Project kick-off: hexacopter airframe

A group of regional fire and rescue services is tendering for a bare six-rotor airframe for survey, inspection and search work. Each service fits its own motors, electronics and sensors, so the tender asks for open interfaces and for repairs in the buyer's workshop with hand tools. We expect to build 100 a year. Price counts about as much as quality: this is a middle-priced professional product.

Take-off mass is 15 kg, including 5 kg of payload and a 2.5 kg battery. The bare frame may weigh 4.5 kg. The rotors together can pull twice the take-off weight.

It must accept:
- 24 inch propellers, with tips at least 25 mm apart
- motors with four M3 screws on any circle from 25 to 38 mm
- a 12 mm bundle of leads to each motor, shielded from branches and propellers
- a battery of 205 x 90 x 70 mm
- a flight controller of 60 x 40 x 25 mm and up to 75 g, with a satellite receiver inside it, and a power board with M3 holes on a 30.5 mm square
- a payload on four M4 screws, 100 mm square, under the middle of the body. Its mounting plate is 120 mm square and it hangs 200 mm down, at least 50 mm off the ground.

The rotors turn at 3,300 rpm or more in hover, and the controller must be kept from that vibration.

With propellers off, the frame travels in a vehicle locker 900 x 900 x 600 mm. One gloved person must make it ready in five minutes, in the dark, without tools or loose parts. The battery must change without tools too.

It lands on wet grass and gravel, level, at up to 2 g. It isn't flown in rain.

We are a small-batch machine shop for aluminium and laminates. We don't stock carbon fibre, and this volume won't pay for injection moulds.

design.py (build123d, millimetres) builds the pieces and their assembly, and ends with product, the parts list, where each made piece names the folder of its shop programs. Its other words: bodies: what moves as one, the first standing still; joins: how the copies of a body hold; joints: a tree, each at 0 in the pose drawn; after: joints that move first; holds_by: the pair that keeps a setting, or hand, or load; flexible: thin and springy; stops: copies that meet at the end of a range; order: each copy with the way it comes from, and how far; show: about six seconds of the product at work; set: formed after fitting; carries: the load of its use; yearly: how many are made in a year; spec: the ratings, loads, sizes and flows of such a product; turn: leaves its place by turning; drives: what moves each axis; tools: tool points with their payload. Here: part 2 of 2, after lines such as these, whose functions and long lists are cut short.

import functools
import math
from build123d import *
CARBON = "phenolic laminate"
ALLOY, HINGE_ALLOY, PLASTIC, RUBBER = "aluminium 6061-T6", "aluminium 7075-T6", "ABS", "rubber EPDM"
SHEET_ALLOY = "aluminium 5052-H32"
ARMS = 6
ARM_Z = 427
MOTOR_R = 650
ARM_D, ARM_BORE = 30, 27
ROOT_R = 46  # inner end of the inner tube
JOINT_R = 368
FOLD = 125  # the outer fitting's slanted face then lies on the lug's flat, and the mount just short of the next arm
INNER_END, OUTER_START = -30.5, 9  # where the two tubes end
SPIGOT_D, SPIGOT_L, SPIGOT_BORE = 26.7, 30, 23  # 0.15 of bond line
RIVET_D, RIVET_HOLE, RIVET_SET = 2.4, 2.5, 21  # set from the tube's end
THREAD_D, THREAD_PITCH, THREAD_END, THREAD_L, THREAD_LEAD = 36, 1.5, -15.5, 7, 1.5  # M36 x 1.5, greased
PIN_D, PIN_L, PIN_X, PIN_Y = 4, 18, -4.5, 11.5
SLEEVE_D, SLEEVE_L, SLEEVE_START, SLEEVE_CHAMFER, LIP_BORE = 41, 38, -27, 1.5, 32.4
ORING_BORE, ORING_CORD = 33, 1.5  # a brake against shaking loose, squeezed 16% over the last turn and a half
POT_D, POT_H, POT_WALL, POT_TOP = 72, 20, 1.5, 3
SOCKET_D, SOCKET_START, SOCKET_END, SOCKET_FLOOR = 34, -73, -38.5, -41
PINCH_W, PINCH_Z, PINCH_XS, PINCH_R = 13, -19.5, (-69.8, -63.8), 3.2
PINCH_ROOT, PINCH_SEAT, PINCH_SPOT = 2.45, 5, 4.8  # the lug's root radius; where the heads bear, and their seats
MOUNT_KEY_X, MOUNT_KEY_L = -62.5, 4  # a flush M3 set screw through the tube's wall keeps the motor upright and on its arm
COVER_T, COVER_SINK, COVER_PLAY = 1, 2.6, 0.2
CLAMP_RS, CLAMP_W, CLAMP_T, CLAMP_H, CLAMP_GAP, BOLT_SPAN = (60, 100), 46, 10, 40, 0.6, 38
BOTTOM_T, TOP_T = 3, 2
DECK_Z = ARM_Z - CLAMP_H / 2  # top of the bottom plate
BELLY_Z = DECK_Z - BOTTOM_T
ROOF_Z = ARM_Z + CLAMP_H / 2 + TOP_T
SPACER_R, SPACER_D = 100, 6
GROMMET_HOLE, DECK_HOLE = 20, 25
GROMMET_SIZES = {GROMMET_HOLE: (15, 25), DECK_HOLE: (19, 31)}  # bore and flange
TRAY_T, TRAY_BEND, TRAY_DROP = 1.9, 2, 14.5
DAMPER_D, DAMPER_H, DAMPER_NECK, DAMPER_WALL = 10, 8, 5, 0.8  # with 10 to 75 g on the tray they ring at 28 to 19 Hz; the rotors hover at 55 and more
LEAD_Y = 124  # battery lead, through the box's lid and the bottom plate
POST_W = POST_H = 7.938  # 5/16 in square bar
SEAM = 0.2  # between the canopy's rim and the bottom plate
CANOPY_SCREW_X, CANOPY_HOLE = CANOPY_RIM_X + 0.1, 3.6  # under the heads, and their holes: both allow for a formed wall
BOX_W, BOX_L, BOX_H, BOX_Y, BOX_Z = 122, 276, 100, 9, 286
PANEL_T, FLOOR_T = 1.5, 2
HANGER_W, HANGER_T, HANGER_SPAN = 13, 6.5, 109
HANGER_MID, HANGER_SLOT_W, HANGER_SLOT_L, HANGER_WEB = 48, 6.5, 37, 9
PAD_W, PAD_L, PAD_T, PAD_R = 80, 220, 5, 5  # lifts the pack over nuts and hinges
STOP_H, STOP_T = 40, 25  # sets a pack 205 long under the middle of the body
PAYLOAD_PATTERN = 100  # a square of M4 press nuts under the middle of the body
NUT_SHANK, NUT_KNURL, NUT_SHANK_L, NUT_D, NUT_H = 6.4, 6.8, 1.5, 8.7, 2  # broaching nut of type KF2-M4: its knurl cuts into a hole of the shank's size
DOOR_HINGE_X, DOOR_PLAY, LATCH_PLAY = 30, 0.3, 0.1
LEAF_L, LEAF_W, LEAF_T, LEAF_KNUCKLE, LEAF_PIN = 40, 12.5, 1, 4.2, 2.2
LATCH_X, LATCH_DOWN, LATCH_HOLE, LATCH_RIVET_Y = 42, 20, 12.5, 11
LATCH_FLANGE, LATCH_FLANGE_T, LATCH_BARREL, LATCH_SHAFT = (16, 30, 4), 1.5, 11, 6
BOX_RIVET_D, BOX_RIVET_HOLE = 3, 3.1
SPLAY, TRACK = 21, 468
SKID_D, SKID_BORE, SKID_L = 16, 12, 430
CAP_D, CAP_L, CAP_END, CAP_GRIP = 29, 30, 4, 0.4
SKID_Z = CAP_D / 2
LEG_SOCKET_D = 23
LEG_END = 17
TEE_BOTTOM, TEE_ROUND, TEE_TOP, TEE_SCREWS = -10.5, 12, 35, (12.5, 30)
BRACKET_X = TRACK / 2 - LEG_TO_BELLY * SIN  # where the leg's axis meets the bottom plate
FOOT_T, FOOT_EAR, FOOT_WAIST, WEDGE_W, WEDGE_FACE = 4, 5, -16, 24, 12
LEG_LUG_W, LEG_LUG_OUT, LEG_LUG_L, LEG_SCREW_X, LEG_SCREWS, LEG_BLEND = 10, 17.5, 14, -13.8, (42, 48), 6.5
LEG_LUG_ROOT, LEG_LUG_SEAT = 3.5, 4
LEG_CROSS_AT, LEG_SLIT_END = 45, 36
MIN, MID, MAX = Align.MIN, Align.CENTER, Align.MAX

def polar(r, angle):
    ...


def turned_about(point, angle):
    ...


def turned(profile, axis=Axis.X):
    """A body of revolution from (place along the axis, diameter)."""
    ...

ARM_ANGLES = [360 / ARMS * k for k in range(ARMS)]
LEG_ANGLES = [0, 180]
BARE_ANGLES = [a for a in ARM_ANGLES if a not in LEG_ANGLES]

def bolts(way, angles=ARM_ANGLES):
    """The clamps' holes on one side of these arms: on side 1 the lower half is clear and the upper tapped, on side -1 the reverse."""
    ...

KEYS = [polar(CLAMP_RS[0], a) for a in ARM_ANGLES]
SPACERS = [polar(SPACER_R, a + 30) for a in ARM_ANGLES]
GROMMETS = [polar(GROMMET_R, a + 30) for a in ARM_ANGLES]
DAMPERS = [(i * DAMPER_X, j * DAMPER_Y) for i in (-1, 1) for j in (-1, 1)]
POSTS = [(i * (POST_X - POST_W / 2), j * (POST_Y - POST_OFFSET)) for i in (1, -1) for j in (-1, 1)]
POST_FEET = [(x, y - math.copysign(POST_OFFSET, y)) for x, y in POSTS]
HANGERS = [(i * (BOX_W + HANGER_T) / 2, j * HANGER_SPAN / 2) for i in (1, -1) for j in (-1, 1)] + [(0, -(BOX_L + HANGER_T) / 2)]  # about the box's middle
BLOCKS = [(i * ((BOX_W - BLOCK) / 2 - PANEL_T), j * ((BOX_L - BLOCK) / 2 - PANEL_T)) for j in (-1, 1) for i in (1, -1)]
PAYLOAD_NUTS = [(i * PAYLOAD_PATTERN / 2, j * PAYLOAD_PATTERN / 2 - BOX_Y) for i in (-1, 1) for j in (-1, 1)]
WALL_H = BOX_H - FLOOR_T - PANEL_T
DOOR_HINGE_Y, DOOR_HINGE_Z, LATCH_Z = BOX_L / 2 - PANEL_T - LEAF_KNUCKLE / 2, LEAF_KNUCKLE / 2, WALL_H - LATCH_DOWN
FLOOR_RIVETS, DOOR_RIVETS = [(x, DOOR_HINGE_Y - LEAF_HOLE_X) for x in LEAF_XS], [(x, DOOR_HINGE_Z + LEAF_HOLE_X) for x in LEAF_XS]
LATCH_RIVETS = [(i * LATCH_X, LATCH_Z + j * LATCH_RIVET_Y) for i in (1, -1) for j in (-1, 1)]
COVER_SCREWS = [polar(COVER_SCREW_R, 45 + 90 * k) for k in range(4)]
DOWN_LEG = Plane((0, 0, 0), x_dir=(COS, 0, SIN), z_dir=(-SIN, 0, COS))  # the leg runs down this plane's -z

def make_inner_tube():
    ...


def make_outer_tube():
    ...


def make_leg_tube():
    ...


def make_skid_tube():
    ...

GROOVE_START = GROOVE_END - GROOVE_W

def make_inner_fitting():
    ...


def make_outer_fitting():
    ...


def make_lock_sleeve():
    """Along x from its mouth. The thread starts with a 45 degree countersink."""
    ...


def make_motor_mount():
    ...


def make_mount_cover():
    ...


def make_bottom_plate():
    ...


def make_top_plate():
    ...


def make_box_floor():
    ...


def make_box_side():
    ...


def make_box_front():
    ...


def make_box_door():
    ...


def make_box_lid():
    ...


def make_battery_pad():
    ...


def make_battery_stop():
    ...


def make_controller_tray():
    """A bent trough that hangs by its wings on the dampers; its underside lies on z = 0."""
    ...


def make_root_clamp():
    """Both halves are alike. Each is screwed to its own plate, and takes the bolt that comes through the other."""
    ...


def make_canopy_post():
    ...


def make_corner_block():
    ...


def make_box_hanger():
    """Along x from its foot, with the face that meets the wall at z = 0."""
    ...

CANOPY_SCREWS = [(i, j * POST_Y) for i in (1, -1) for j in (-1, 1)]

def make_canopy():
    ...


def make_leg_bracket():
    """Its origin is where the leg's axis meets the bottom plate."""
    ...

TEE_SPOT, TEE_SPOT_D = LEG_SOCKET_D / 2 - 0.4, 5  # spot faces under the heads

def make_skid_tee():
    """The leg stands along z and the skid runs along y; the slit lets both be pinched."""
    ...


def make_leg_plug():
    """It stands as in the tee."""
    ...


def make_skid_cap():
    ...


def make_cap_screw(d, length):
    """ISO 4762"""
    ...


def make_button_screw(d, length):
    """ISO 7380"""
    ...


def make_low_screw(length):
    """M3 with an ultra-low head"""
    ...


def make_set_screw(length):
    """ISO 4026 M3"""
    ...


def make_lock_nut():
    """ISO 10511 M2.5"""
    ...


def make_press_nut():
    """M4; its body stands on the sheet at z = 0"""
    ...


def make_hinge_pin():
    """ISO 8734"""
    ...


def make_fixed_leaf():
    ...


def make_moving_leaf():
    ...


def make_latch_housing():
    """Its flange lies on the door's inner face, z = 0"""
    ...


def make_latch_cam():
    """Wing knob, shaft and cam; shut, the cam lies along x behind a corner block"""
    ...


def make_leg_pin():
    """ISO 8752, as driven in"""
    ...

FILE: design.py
def make_o_ring():
    with BuildPart() as ring:
        Torus((ORING_BORE + ORING_CORD) / 2, ORING_CORD / 2)
    return ring.part


def make_blind_rivet(d, grip):
    """With a domed head, as set, with the stub of its mandrel; the bulb starts grip under the head"""
    head, high, bulb, tail = 1.05 * d, 0.4 * d, 0.73 * d, -grip - 1.25 * d
    with BuildPart() as rivet:
        with BuildSketch(Plane.XZ):
            with BuildLine():
                Polyline((head, high / 3), (head, 0), (d / 2, 0), (d / 2, -grip), (bulb, -grip - d / 8), (bulb, -grip - d / 2), (0.45 * d, tail), (0, tail),
                         (0, high / 3), (d / 3, high / 3), (d / 3, high))
                ThreePointArc((d / 3, high), (2 * d / 3, 0.8 * high), (head, high / 3))
            make_face()
        revolve(axis=Axis.Z)
    return rivet.part


def make_plate_spacer():
    return turned([(0, 3), (0, SPACER_D), (CLAMP_H, SPACER_D), (CLAMP_H, 3), (CLAMP_H - 8, 3), (CLAMP_H - 8, 0), (8, 0), (8, 3)], Axis.Z)


def make_damper():
    """Hollow silicone ball with a button at each end, on the top plate at z = 0"""
    neck, bore, button, high = DAMPER_NECK / 2, 1.5, DAMPER_D / 2 - 1, 1.5
    low, top = -TOP_T, DAMPER_H + TRAY_T
    with BuildPart() as ball:
        with BuildSketch(Plane.XZ):
            with BuildLine():
                Polyline((button, DAMPER_H), (neck, DAMPER_H), (neck, top), (button, top), (neck, top + high), (bore, top + high),
                         (bore, low - high), (neck, low - high), (button, low), (neck, low), (neck, 0), (button, 0))
                ThreePointArc((button, 0), (DAMPER_D / 2, DAMPER_H / 2), (button, DAMPER_H))
            make_face()
            with Locations((0, DAMPER_H / 2)):
                RectangleRounded(DAMPER_D - 2 * DAMPER_WALL, DAMPER_H - 2 * DAMPER_WALL, DAMPER_H / 4, mode=Mode.SUBTRACT)
        revolve(axis=Axis.Z)
    return ball.part


def make_grommet(hole, sheet):
    """The sheet's upper face lies on z = 0."""
    (bore, outside), flange = GROMMET_SIZES[hole], 2
    with BuildPart() as grommet:
        with Locations((0, 0, flange / 2), (0, 0, -sheet - flange / 2)):
            Cylinder(outside / 2, flange)
        fillet(grommet.edges(), 0.4 * flange)
        Cylinder(hole / 2, sheet, align=(MID, MID, MAX))
        Hole(bore / 2)
    return grommet.part


if __name__ == "__main__":
    UP, DOWN = Location(), Rot(180, 0, 0)
    arms = [Pos(0, 0, ARM_Z) * Rot(0, 0, a) for a in ARM_ANGLES]
    hinges = [arm * Pos(JOINT_R, 0, 0) for arm in arms]
    mounts = [arm * Pos(MOTOR_R, 0, 0) for arm in arms]
    sides = [Rot(0, 0, a) for a in LEG_ANGLES]
    brackets = [s * Pos(BRACKET_X, 0, BELLY_Z) for s in sides]
    tees = [s * Pos(TRACK / 2, 0, SKID_Z) * DOWN_LEG.location for s in sides]
    box = Pos(0, BOX_Y, BOX_Z)
    walls = box * Pos(0, 0, FLOOR_T)
    hangers = [walls * Pos(x, y) * Plane((0, 0, 0), (0, 0, 1), (x, 0, 0) if x else (0, y, 0)).location * Pos(0, 0, -HANGER_T / 2) for x, y in HANGERS]
    door = walls * Pos(0, BOX_L / 2, 0) * Rot(90, 0, 0)
    leaves = [walls * Pos(i * DOOR_HINGE_X, DOOR_HINGE_Y, 0) * Rot(0, 0, 90) for i in (1, -1)]
    leaf_shut = Pos(0, 0, DOOR_HINGE_Z) * Rot(0, -90, 0) * Pos(0, 0, -DOOR_HINGE_Z)
    latches = [door * Pos(i * LATCH_X, LATCH_Z, PANEL_T) * Rot(0, 0, 180 * (i < 0)) for i in (1, -1)]
    from_below = lambda places, z=BELLY_Z: [Pos(x, y, z) * DOWN for x, y in places]
    from_above = lambda places: [Pos(x, y, ROOF_Z) for x, y in places]

    inner_tube, outer_tube, leg_tube, skid_tube = make_inner_tube(), make_outer_tube(), make_leg_tube(), make_skid_tube()
    inner_fitting, outer_fitting, sleeve = make_inner_fitting(), make_outer_fitting(), make_lock_sleeve()
    mount, cover, clamp, post = make_motor_mount(), make_mount_cover(), make_root_clamp(), make_canopy_post()
    hanger, block, box_side = make_box_hanger(), make_corner_block(), make_box_side()
    bracket, tee, plug, cap = make_leg_bracket(), make_skid_tee(), make_leg_plug(), make_skid_cap()
    pin, o_ring, leg_pin = make_hinge_pin(), make_o_ring(), make_leg_pin()
    spacer, damper, grommet = make_plate_spacer(), make_damper(), make_grommet(GROMMET_HOLE, TOP_T)
    fixed_leaf, moving_leaf, latch_housing, latch_cam = make_fixed_leaf(), make_moving_leaf(), make_latch_housing(), make_latch_cam()
    rivet, latch_rivet = make_blind_rivet(RIVET_D, (ARM_D - SPIGOT_BORE) / 2 + 0.1), make_blind_rivet(BOX_RIVET_D, PANEL_T + LATCH_FLANGE_T)
    floor_rivet, door_rivet = (make_blind_rivet(BOX_RIVET_D, t + LEAF_T / 6) for t in (FLOOR_T, PANEL_T))  # they swell in the leaves' countersinks
    m3x8, m3x10, m3x14, m3x30, m3x35 = (make_cap_screw(3, n) for n in (8, 10, 14, 30, 35))
    m25x10, m25x22, m25x30 = (make_cap_screw(2.5, n) for n in (10, 22, 30))
    button25x6, button3x8, low3x8, set_screw = make_button_screw(2.5, 6), make_button_screw(3, 8), make_low_screw(8), make_set_screw(MOUNT_KEY_L)
    nut25, press_nut = make_lock_nut(), make_press_nut()

    assembly = Compound(children=[
        Pos(0, 0, BELLY_Z) * make_bottom_plate(),  # Bottom plate-1
        Pos(0, 0, ROOF_Z - TOP_T) * make_top_plate(),  # Top plate-1
        Pos(0, 0, DECK_Z + SEAM) * make_canopy(),  # Canopy-1
        *[arm * Pos(r, 0, 0) * half * clamp for half in (UP, DOWN) for arm in arms for r in CLAMP_RS],  # Root clamp
        *[p * m3x10 for p in from_below(bolts(-1, BARE_ANGLES)) + from_above(bolts(1))],  # Clamp screw
        *[p * m3x30 for p in from_below(bolts(1, BARE_ANGLES)) + from_above(bolts(-1))],  # Clamp bolt
        *[p * m3x14 for p in from_below(bolts(-1, LEG_ANGLES), BELLY_Z - FOOT_T)],  # Leg screw
        *[p * m3x35 for p in from_below(bolts(1, LEG_ANGLES), BELLY_Z - FOOT_T)],  # Leg bolt
        *[p * m3x10 for p in from_below(KEYS)],  # Key screw
        *[Pos(x, y, DECK_Z) * spacer for x, y in SPACERS],  # Plate spacer
        *[p * m3x8 for p in from_below(SPACERS) + from_above(SPACERS)],  # Spacer screw
        *[Pos(x, y, DECK_Z + POST_H / 2) * Rot(0, 0, 180 * (y < 0)) * post for x, y in POSTS],  # Canopy post
        *[p * m3x8 for p in from_below(POST_FEET)],  # Post screw
        *[Pos(i * CANOPY_SCREW_X, y, DECK_Z + POST_H / 2) * Rot(0, 90 * i, 0) * button3x8 for i, y in CANOPY_SCREWS],  # Canopy screw
        *[Pos(x, y, ROOF_Z) * grommet for x, y in GROMMETS],  # Plate grommet
        Pos(0, LEAD_Y, BELLY_Z + TOP_T) * make_grommet(DECK_HOLE, TOP_T),  # Deck grommet-1
        *[Pos(x, y, ROOF_Z) * damper for x, y in DAMPERS],  # Damper
        Pos(0, 0, ROOF_Z + DAMPER_H - TRAY_DROP) * make_controller_tray(),  # Controller tray-1
        *[arm * Pos(ROOT_R, 0, 0) * DOWN * inner_tube for arm in arms],  # Inner tube
        *[h * inner_fitting for h in hinges],  # Inner fitting
        *[h * Pos(INNER_END - RIVET_SET, 0, 0) * way * Pos(0, 0, ARM_D / 2) * rivet for h in hinges for way in (UP, DOWN)],  # Inner rivet
        *[h * Pos(GROOVE_START + ORING_CORD / 2, 0, 0) * Rot(0, 90, 0) * o_ring for h in hinges],  # O-ring
        *[h * Pos(PIN_X, PIN_Y, -PIN_L / 2) * pin for h in hinges],  # Hinge pin
        *[h * outer_fitting for h in hinges],  # Outer fitting
        *[h * Pos(OUTER_START, 0, 0) * outer_tube for h in hinges],  # Outer tube
        *[h * Pos(OUTER_START + RIVET_SET, 0, 0) * way * Pos(0, 0, ARM_D / 2) * rivet for h in hinges for way in (UP, DOWN)],  # Outer rivet
        *[h * Pos(SLEEVE_START, 0, 0) * sleeve for h in hinges],  # Lock sleeve
        *[m * mount for m in mounts],  # Motor mount
        *[m * Pos(x, -PINCH_SEAT, PINCH_Z) * Rot(90, 0, 0) * m25x10 for m in mounts for x in PINCH_XS],  # Mount screw
        *[m * Pos(MOUNT_KEY_X, 0, SOCKET_D / 2) * set_screw for m in mounts],  # Mount key
        *[m * Pos(0, 0, COVER_SINK - COVER_T - POT_H / 2) * cover for m in mounts],  # Mount cover
        *[m * Pos(x, y, COVER_SINK - COVER_T - POT_H / 2) * DOWN * button25x6 for m in mounts for x, y in COVER_SCREWS],  # Cover screw
        box * make_box_floor(),  # Box floor-1
        *[walls * Pos(x, -PANEL_T / 2, 0) * Plane.YZ.location * box_side for x in (BOX_W / 2 - PANEL_T, -BOX_W / 2)],  # Box side
        walls * Pos(0, PANEL_T - BOX_L / 2, 0) * Rot(90, 0, 0) * make_box_front(),  # Box front-1
        door * make_box_door(),  # Box door-1
        walls * Pos(0, 0, WALL_H) * make_box_lid(),  # Box lid-1
        Pos(0, LEAD_Y, BOX_Z + BOX_H) * make_grommet(GROMMET_HOLE, PANEL_T),  # Lid grommet-1
        walls * make_battery_pad(),  # Battery pad-1
        walls * Pos(0, PANEL_T - BOX_L / 2, STOP_H / 2) * Rot(-90, 0, 0) * make_battery_stop(),  # Battery stop-1
        *[walls * Pos(x, y) * press_nut for x, y in PAYLOAD_NUTS],  # Payload nut
        *[walls * Pos(x, y) * block for x, y in BLOCKS],  # Corner block
        *[box * Pos(x, y, z) * way * low3x8 for z, way in ((0, DOWN), (BOX_H, UP)) for x, y in BLOCKS],  # Corner screw
        *[p * fixed_leaf for p in leaves],  # Fixed leaf
        *[p * leaf_shut * moving_leaf for p in leaves],  # Moving leaf
        *[box * Pos(x, y) * DOWN * floor_rivet for x, y in FLOOR_RIVETS],  # Floor rivet
        *[door * Pos(x, z) * DOWN * door_rivet for x, z in DOOR_RIVETS],  # Door rivet
        *[p * latch_housing for p in latches],  # Latch housing
        *[p * latch_cam for p in latches],  # Latch cam
        *[door * Pos(x, z) * DOWN * latch_rivet for x, z in LATCH_RIVETS],  # Latch rivet
        *[h * hanger for h in hangers],  # Box hanger
        *[h * Pos(HANGER_MID, 0, -PANEL_T) * DOWN * button3x8 for h in hangers],  # Wall screw
        *[box * Pos(x, y) * DOWN * button3x8 for x, y in HANGERS],  # Floor screw
        *[Pos(x, y + BOX_Y, DECK_Z) * m3x10 for x, y in HANGERS],  # Hanger screw
        *[b * bracket for b in brackets],  # Leg bracket
        *[b * DOWN_LEG.location * Pos(LEG_SCREW_X, -LEG_LUG_SEAT, -s) * Rot(90, 0, 0) * m25x10 for b in brackets for s in LEG_SCREWS],  # Bracket screw
        *[b * DOWN_LEG.location * Pos(0, 0, -LEG_CROSS_AT) * Rot(90, 0, 0) * leg_pin for b in brackets],  # Leg pin
        *[t * Pos(0, 0, LEG_END) * Rot(0, -90, 0) * leg_tube for t in tees],  # Leg tube
        *[t * plug for t in tees],  # Leg plug
        *[t * tee for t in tees],  # Skid tee
        *[t * Pos(TEE_SPOT, 0, TEE_SCREWS[0]) * Rot(0, 90, 0) * m25x22 for t in tees],  # Tee screw
        *[t * Pos(TEE_SPOT, 0, TEE_SCREWS[1]) * Rot(0, 90, 0) * m25x30 for t in tees],  # Tee bolt
        *[t * Pos(-LEG_SOCKET_D / 2, 0, TEE_SCREWS[1]) * Rot(0, -90, 0) * nut25 for t in tees],  # Tee nut
        *[t * Pos(0, -SKID_L / 2, 0) * Rot(0, 0, 90) * skid_tube for t in tees],  # Skid tube
        *[t * Rot(90 * j, 0, 0) * Pos(0, 0, SKID_L / 2 + CAP_END - CAP_L) * cap for t in tees for j in (1, -1)],  # Skid cap
    ])


def copies(name, *numbers):
    return [f"{name}-{n}" for n in numbers]


def each(name, count):
    return copies(name, *range(1, count + 1))


def share(name, k, count):
    """The copies that belong to arm or leg k."""
    return copies(name, *range(count * (k - 1) + 1, count * k + 1))


def put(names, way, travel, angle=0):
    return {"put": names, "from": [round(v, 4) for v in Vector(way).rotate(Axis.Z, angle)], "travel": travel}


def made(name, material, finish):
    return {name: {"folder": name.lower().replace(" ", "_"), "material": material, "finish": finish}}


def thread(male, d, pitch, start, end):
    return {"male": male, "d": d, "pitch": pitch, "from": start, "to": end}


ABOVE, BELOW, OUT, IN, FORE, AFT = (0, 0, 1), (0, 0, -1), (1, 0, 0), (-1, 0, 0), (0, -1, 0), (0, 1, 0)
NUMBERED = list(enumerate(ARM_ANGLES, 1))
SLEEVE_TRAVEL = MOTOR_R + SOCKET_START - JOINT_R - SLEEVE_START - SLEEVE_L  # back to the motor mount
UNSCREWED, DRAWN_BACK = 6, 45  # turns to free the thread; slide to free the hinge
DOOR_OPEN = LATCH_OPEN = 90


def arm_steps(k, a):
    return [put([f"Inner fitting-{k}"], ABOVE, 50), put([f"O-ring-{k}"], OUT, 40, a),
            put([f"Outer fitting-{k}"], OUT, 30, a), put([f"Hinge pin-{k}"], ABOVE, 30),
            put([f"Inner tube-{k}"], IN, 40, a), put([f"Outer tube-{k}"], OUT, 40, a),
            put([f"Inner rivet-{2 * k - 1}", f"Outer rivet-{2 * k - 1}"], ABOVE, 20), put([f"Inner rivet-{2 * k}", f"Outer rivet-{2 * k}"], BELOW, 20),
            put([f"Lock sleeve-{k}"], OUT, 290, a), put([f"Motor mount-{k}"], OUT, 45, a), put([f"Mount key-{k}"], ABOVE, 15),
            put(share("Mount screw", k, 2), FORE, 25, a), put([f"Mount cover-{k}"], BELOW, 25), put(share("Cover screw", k, 4), BELOW, 20)]


def root_steps(k, a):
    """The clamps stand on the plate with their bolts started before the arm is pushed into them and keyed; they stay loose until the top plate is on."""
    kind, n = ("Leg", LEG_ANGLES.index(a) + 1) if a in LEG_ANGLES else ("Clamp", BARE_ANGLES.index(a) + 1)
    bracket = [put([f"Leg bracket-{n}"], BELOW, 30)] if a in LEG_ANGLES else []
    return [put(share("Root clamp", k, 2), ABOVE, 30), *bracket, put(share(f"{kind} screw", n, 2), BELOW, 20),
            put(share("Root clamp", ARMS + k, 2), ABOVE, 30), put(share(f"{kind} bolt", n, 2), BELOW, 40),
            {"group": f"arm {k}", "steps": arm_steps(k, a)}, put([f"@arm {k}"], OUT, 120, a), put([f"Key screw-{k}"], BELOW, 20)]


def leg_steps(k, a):
    return [put([f"Skid tee-{k}"], ABOVE, 50), put([f"Skid tube-{k}"], FORE, 250),
            {"group": f"strut {k}", "steps": [put([f"Leg tube-{k}"], ABOVE, 50), put([f"Leg plug-{k}"], -DOWN_LEG.z_dir, 30, a)]},
            put([f"@strut {k}"], DOWN_LEG.z_dir, 35, a),
            put([f"Tee screw-{k}", f"Tee bolt-{k}"], DOWN_LEG.x_dir, 40, a), put([f"Tee nut-{k}"], -DOWN_LEG.x_dir, 15, a),
            put([f"Skid cap-{2 * k - 1}"], FORE, 35, a), put([f"Skid cap-{2 * k}"], AFT, 35, a)]


def wall_steps(wall, hangers, way):
    return [put([wall], ABOVE, 50), put(copies("Box hanger", *hangers), way, 20), put(copies("Wall screw", *hangers), -Vector(way), 20)]


DOOR_STEPS = [
    put(["Box door-1"], ABOVE, 50),
    *[put([f"{name}-{n}" for name in unit], FORE, 30) for unit in (("Fixed leaf", "Moving leaf"), ("Latch housing", "Latch cam")) for n in (1, 2)],
    put([*each("Door rivet", 4), *each("Latch rivet", 4)], AFT, 20)]

BOX_STEPS = [  # blocks and hangers, screwed to the floor, hold each wall in place while its bond cures
    put(["Box floor-1"], ABOVE, 50), put(each("Payload nut", 4), ABOVE, 15), put(["Battery pad-1"], ABOVE, 20),
    {"group": "door", "steps": DOOR_STEPS}, put(["@door"], ABOVE, 30), put(each("Floor rivet", 4), BELOW, 20),
    put(each("Corner block", 4), ABOVE, 110), put(each("Corner screw", 4), BELOW, 20),
    *[step for name, wall, hangers, way in (("front", "Box front-1", (5,), FORE), ("right", "Box side-1", (1, 2), OUT), ("left", "Box side-2", (3, 4), IN))
      for step in ({"group": name, "steps": wall_steps(wall, hangers, way)}, put([f"@{name}"], way, 30), put(copies("Floor screw", *hangers), BELOW, 20))],
    {"put": ["Battery stop-1"], "path": [[0, 0, PAD_T], [0, 2 * PAD_T, 0], [0, 0, WALL_H]]},
    put(["Box lid-1"], ABOVE, 30), put(copies("Corner screw", 5, 6, 7, 8), ABOVE, 20), put(["Lid grommet-1"], ABOVE, 15)]

TAKE_OFF_KG, PAYLOAD_KG, BATTERY_KG = 15, 5, 2.5
THRUST = round(2 * 9.81 * TAKE_OFF_KG / ARMS)  # of one rotor, at twice hover
CARBON_LOOK, ANODISED = "#38383c plastic", "#1d1d22 anodised aluminium"
product = {
    "name": "Six-arm folding carbon drone airframe",
    "yearly": 100,
    "pieces": {
        **{k: v for name in ("Inner tube", "Outer tube", "Leg tube", "Skid tube", "Bottom plate", "Top plate", "Mount cover",
                             "Box floor", "Box side", "Box front", "Box door", "Box lid") for k, v in made(name, CARBON, CARBON_LOOK).items()},
        **{k: v for name in ("Lock sleeve", "Motor mount", "Root clamp", "Canopy post", "Box hanger", "Corner block", "Leg bracket", "Skid tee", "Leg plug")
           for k, v in made(name, ALLOY, ANODISED).items()},
        **made("Inner fitting", HINGE_ALLOY, ANODISED), **made("Outer fitting", HINGE_ALLOY, ANODISED),
        **made("Controller tray", SHEET_ALLOY, ANODISED),
        **made("Canopy", PLASTIC, "#111114 plastic"),
        **made("Skid cap", RUBBER, "black rubber"),
        **made("Battery pad", "foam", "black foam"), **made("Battery stop", "foam", "black foam"),
        "Hinge pin": {"bought": "hardened dowel pin 4 m6 x 18, steel, ISO 8734", "material": "hardened steel, 60 HRC", "finish": "ground steel", "grams": 1.78},
        "Leg pin": {"bought": "slotted spring pin ISO 8752 3 x 24, heavy duty, 6.32 kN", "material": "spring steel", "finish": "oiled spring steel", "grams": 0.8, "flexible": True},
        "O-ring": {"bought": "ORING 33x1.5", "material": "rubber NBR"},
        **{name: {"bought": "blind rivet 2.4 x 6, dome, aluminium, grip 2 to 4", "material": "aluminium AlMg3.5", "finish": "aluminium", "grams": 0.18, "set": True}
           for name in ("Inner rivet", "Outer rivet")},
        **{name: {"bought": "blind rivet 3 x 6, dome, aluminium, grip 1.5 to 3.5", "material": "aluminium AlMg3.5", "finish": "aluminium", "grams": 0.3, "set": True}
           for name in ("Floor rivet", "Door rivet", "Latch rivet")},
        **{name: {"bought": "butt hinge 40 x 25 x 1, steel, 2 screws a leaf, 4 kg a pair", "material": "zinc steel", "finish": "zinc steel", "grams": grams}
           for name, grams in (("Fixed leaf", 6.3), ("Moving leaf", 4.5))},
        **{name: {"bought": "miniature quarter-turn latch with wing knob and spring detents, rivet-on flange 16 x 30, grip 6.35, cam 15", "material": "PA6-GF30",
                  "finish": "black plastic", "grams": grams} for name, grams in (("Latch housing", 1.5), ("Latch cam", 1.5))},
        "Payload nut": {"bought": f"broaching press nut M4 for laminate, knurl {NUT_KNURL} x {NUT_SHANK_L} for a {NUT_SHANK} hole, body {NUT_D} x {NUT_H}",
                        "material": "steel", "finish": "zinc steel", "grams": 1,
                        "threads": [thread(False, 4, 0.7, [0, 0, NUT_H], [0, 0, -NUT_SHANK_L])]},
        "Clamp screw": {"bought": "ISO4762 M3x10"}, "Clamp bolt": {"bought": "ISO4762 M3x30"},
        "Leg screw": {"bought": "ISO4762 M3x14"}, "Leg bolt": {"bought": "ISO4762 M3x35"},
        "Key screw": {"bought": "ISO4762 M3x10"}, "Hanger screw": {"bought": "ISO4762 M3x10"},
        "Mount key": {"bought": "ISO4026 M3x4", "finish": "blackened steel"},
        "Spacer screw": {"bought": "ISO4762 M3x8"}, "Post screw": {"bought": "ISO4762 M3x8"},
        "Canopy screw": {"bought": "ISO7380 M3x8"},
        "Wall screw": {"bought": "ISO7380 M3x8", "finish": "blackened steel"}, "Floor screw": {"bought": "ISO7380 M3x8", "finish": "blackened steel"},
        "Mount screw": {"bought": "ISO4762 M2.5x10"}, "Bracket screw": {"bought": "ISO4762 M2.5x10", "finish": "blackened steel"},
        "Cover screw": {"bought": "ISO7380 M2.5x6"}, "Tee nut": {"bought": "ISO10511 M2.5"},
        "Tee screw": {"bought": "ISO4762 M2.5x22", "finish": "blackened steel"}, "Tee bolt": {"bought": "ISO4762 M2.5x30", "finish": "blackened steel"},

        "Corner screw": {"bought": "ultra-low head socket screw M3 x 8, head 6 x 0.8", "material": "steel", "finish": "blackened steel", "grams": 0.55,
                         "threads": [thread(True, 3, 0.5, [0, 0, 0], [0, 0, -8])]},
        "Plate spacer": {"bought": "aluminium round standoff M3 x 40, tapped at both ends, outside 6", "material": "aluminium", "finish": "aluminium", "grams": 2.8,
                         "threads": [thread(False, 3, 0.5, [0, 0, 0], [0, 0, 8]), thread(False, 3, 0.5, [0, 0, CLAMP_H], [0, 0, CLAMP_H - 8])]},
        "Damper": {"bought": "silicone damping ball 10 x 8, 30 Shore A, for 5 mm holes in 2 mm plates, 0.4 N/mm", "material": "silicone", "finish": "black rubber", "grams": 0.45},
        **{name: {"bought": f"rubber grommet for a {hole} mm hole, {hole} x {GROMMET_SIZES[hole][0]}, {sheet} mm panel", "material": "rubber", "finish": "black rubber", "grams": grams}
           for name, hole, sheet, grams in (("Plate grommet", GROMMET_HOLE, TOP_T, 2), ("Deck grommet", DECK_HOLE, TOP_T, 3), ("Lid grommet", GROMMET_HOLE, PANEL_T, 1.9))},
    },
    "bodies": {  # the frame takes all that is not listed
        "frame": ["Bottom plate-1"],
        **{f"arm {k}": [*[f"{name}-{k}" for name in ("Outer fitting", "Outer tube", "Motor mount", "Mount key", "Mount cover")],
                        *share("Outer rivet", k, 2), *share("Mount screw", k, 2), *share("Cover screw", k, 4)] for k, _ in NUMBERED},
        **{f"sleeve {k}": [f"Lock sleeve-{k}"] for k, _ in NUMBERED},
        "door": ["Box door-1", *each("Moving leaf", 2), *each("Door rivet", 4), *each("Latch housing", 2), *each("Latch rivet", 4)],
        **{f"cam {n}": [f"Latch cam-{n}"] for n in (1, 2)},
    },
    "joins": [
        *[join for k, _ in NUMBERED for join in (
            [f"Inner tube-{k}", f"Inner fitting-{k}", "glue"], [f"Outer tube-{k}", f"Outer fitting-{k}", "glue"],
            [f"Hinge pin-{k}", f"Inner fitting-{k}", "press"], [f"Motor mount-{k}", f"Outer tube-{k}", "clamp"])],
        *[join for k in (1, 2) for join in (
            [f"Leg bracket-{k}", f"Leg tube-{k}", "clamp"], [f"Skid tee-{k}", f"Leg tube-{k}", "clamp"], [f"Skid tee-{k}", f"Skid tube-{k}", "clamp"],
            [f"Leg plug-{k}", f"Leg tube-{k}", "glue"], [f"Leg pin-{k}", f"Leg bracket-{k}", "press"], *[[cap, f"Skid tube-{k}", "press"] for cap in share("Skid cap", k, 2)])],
        *[[f"Corner block-{n}", f"Box side-{2 - n % 2}", "glue"] for n in (1, 2, 3, 4)],
        *[[f"Corner block-{n}", "Box front-1", "glue"] for n in (1, 2)],
        *[[nut, "Box floor-1", "press"] for nut in each("Payload nut", 4)],
        ["Battery pad-1", "Box floor-1", "glue"], ["Battery stop-1", "Box front-1", "glue"],
    ],
    "joints": [*[joint for k, a in NUMBERED for joint in (
        {"name": f"fold {k}", "type": "hinge", "on": "frame", "moves": f"arm {k}", "at": [*turned_about((JOINT_R + PIN_X, PIN_Y), a), ARM_Z], "axis": [0, 0, 1],
         "range": [0, FOLD], "after": {f"lock {k}.slide": DRAWN_BACK}, "holds_by": "hand"},  # unlocked, it swings freely
        {"name": f"lock {k}", "type": "turn-slide", "on": f"arm {k}", "moves": f"sleeve {k}", "at": [*polar(JOINT_R, a), ARM_Z], "axis": [*polar(1, a), 0],
         "range": {"slide": [0, SLEEVE_TRAVEL], "turn": [0, 360 * UNSCREWED]}, "holds_by": [f"Lock sleeve-{k}", f"O-ring-{k}"]})],
        {"name": "door", "type": "hinge", "on": "frame", "moves": "door", "at": [0, BOX_Y + DOOR_HINGE_Y, BOX_Z + FLOOR_T + DOOR_HINGE_Z], "axis": [-1, 0, 0],
         "range": [0, DOOR_OPEN], "after": {"latch 1": LATCH_OPEN, "latch 2": LATCH_OPEN}, "holds_by": ["Latch cam-1", "Corner block-3"]},
        *[{"name": f"latch {n}", "type": "hinge", "on": "door", "moves": f"cam {n}", "at": [i * LATCH_X, BOX_Y + BOX_L / 2, BOX_Z + FLOOR_T + LATCH_Z], "axis": [0, i, 0],
           "range": [0, LATCH_OPEN], "holds_by": [f"Latch cam-{n}", f"Latch housing-{n}"]} for n, i in ((1, 1), (2, -1))]],
    "stops": [*[stop for k, _ in NUMBERED for stop in (
        {"joint": f"fold {k}", "at": 0, "between": [f"Outer fitting-{k}", f"Inner fitting-{k}"]},
        {"joint": f"fold {k}", "at": FOLD, "between": [f"Outer fitting-{k}", f"Inner fitting-{k}"]},
        {"joint": f"lock {k}.slide", "at": 0, "between": [f"Lock sleeve-{k}", f"Outer fitting-{k}"]},
        {"joint": f"lock {k}.slide", "at": SLEEVE_TRAVEL, "between": [f"Lock sleeve-{k}", f"Motor mount-{k}"]})],
        {"joint": "door", "at": 0, "between": ["Box door-1", "Corner block-3"]},
        {"joint": "door", "at": DOOR_OPEN, "between": ["Box door-1", "Box floor-1"]}],
    "order": [
        put(["Bottom plate-1"], ABOVE, 50),
        put([*each("Plate spacer", 6), *each("Canopy post", 4)], ABOVE, 30),
        put([*each("Spacer screw", 6), *each("Post screw", 4)], BELOW, 20),
        put(["Deck grommet-1"], ABOVE, 15),
        *[step for k, a in NUMBERED for step in root_steps(k, a)],
        {"group": "top", "steps": [put(["Top plate-1"], ABOVE, 50), put(each("Damper", 4), ABOVE, 20)]},
        put(["@top"], ABOVE, 40),
        put([*copies("Spacer screw", *range(7, 13)), *copies("Clamp screw", *range(9, 21)), *copies("Clamp bolt", *range(9, 21))], ABOVE, 40),
        # Both bolts of each clamp are now drawn tight by turns, from above and below, before the box covers the lower ones
        {"group": "box", "steps": BOX_STEPS}, put(["@box"], BELOW, 60),
        put(copies("Hanger screw", 2, 4, 5), ABOVE, 70),
        *[{"put": [f"Hanger screw-{n}"], "path": [[0, 0, CLAMP_H / 2], [0, GROMMET_HOLE / 4, 0], [0, 0, CLAMP_H]]} for n in (1, 3)],  # through the empty grommet holes
        *[step for k, a in enumerate(LEG_ANGLES, 1) for step in ({"group": f"leg {k}", "steps": leg_steps(k, a)}, put([f"@leg {k}"], -DOWN_LEG.z_dir, 60, a),
                                                                 put([f"Leg pin-{k}", *share("Bracket screw", k, 2)], FORE, 30, a))],
        put(each("Plate grommet", 6), ABOVE, 15),
        put(["Controller tray-1"], ABOVE, 30),
        put(["Canopy-1"], ABOVE, 90), put(copies("Canopy screw", 1, 2), OUT, 20), put(copies("Canopy screw", 3, 4), IN, 20),
    ],
    "drives": [],  # sold without motors: every axis is worked by hand
    "show": [
        {"move": {name: value for k, _ in NUMBERED for name, value in ((f"lock {k}.turn", 360 * UNSCREWED), (f"lock {k}.slide", THREAD_PITCH * UNSCREWED))}, "seconds": 1.2},
        {"move": {**{f"lock {k}.slide": DRAWN_BACK for k, _ in NUMBERED}, "latch 1": LATCH_OPEN, "latch 2": LATCH_OPEN}, "seconds": 0.5},
        {"move": {**{f"fold {k}": FOLD for k, _ in NUMBERED}, "door": DOOR_OPEN}, "seconds": 1.8},
        {"move": {**{f"fold {k}": 0 for k, _ in NUMBERED}, "door": 0}, "seconds": 1.6},
        {"move": {**{f"lock {k}.slide": THREAD_PITCH * UNSCREWED for k, _ in NUMBERED}, "latch 1": 0, "latch 2": 0}, "seconds": 0.4},
        {"move": {f"lock {k}.{way}": 0 for k, _ in NUMBERED for way in ("turn", "slide")}, "seconds": 1},
    ],
    "tools": [{"on": "Box floor-1", "at": [0, 0, BOX_Z], "payload_kg": PAYLOAD_KG}],
    "carries": [{"on": ["Box floor-1"], "newtons": round(9.81 * (PAYLOAD_KG + BATTERY_KG))}],
    "spec": {"grams": 3350,
             "mates": [["Box floor-1", f"holes {PAYLOAD_PATTERN}"]],
             "loads": [{"on": f"Motor mount-{k}", "newtons": THRUST, "way": ABOVE, "at": [*polar(MOTOR_R, a), ARM_Z + POT_H / 2]} for k, a in NUMBERED[:2]]},  # a side arm and a slanted one; the others repeat them
}
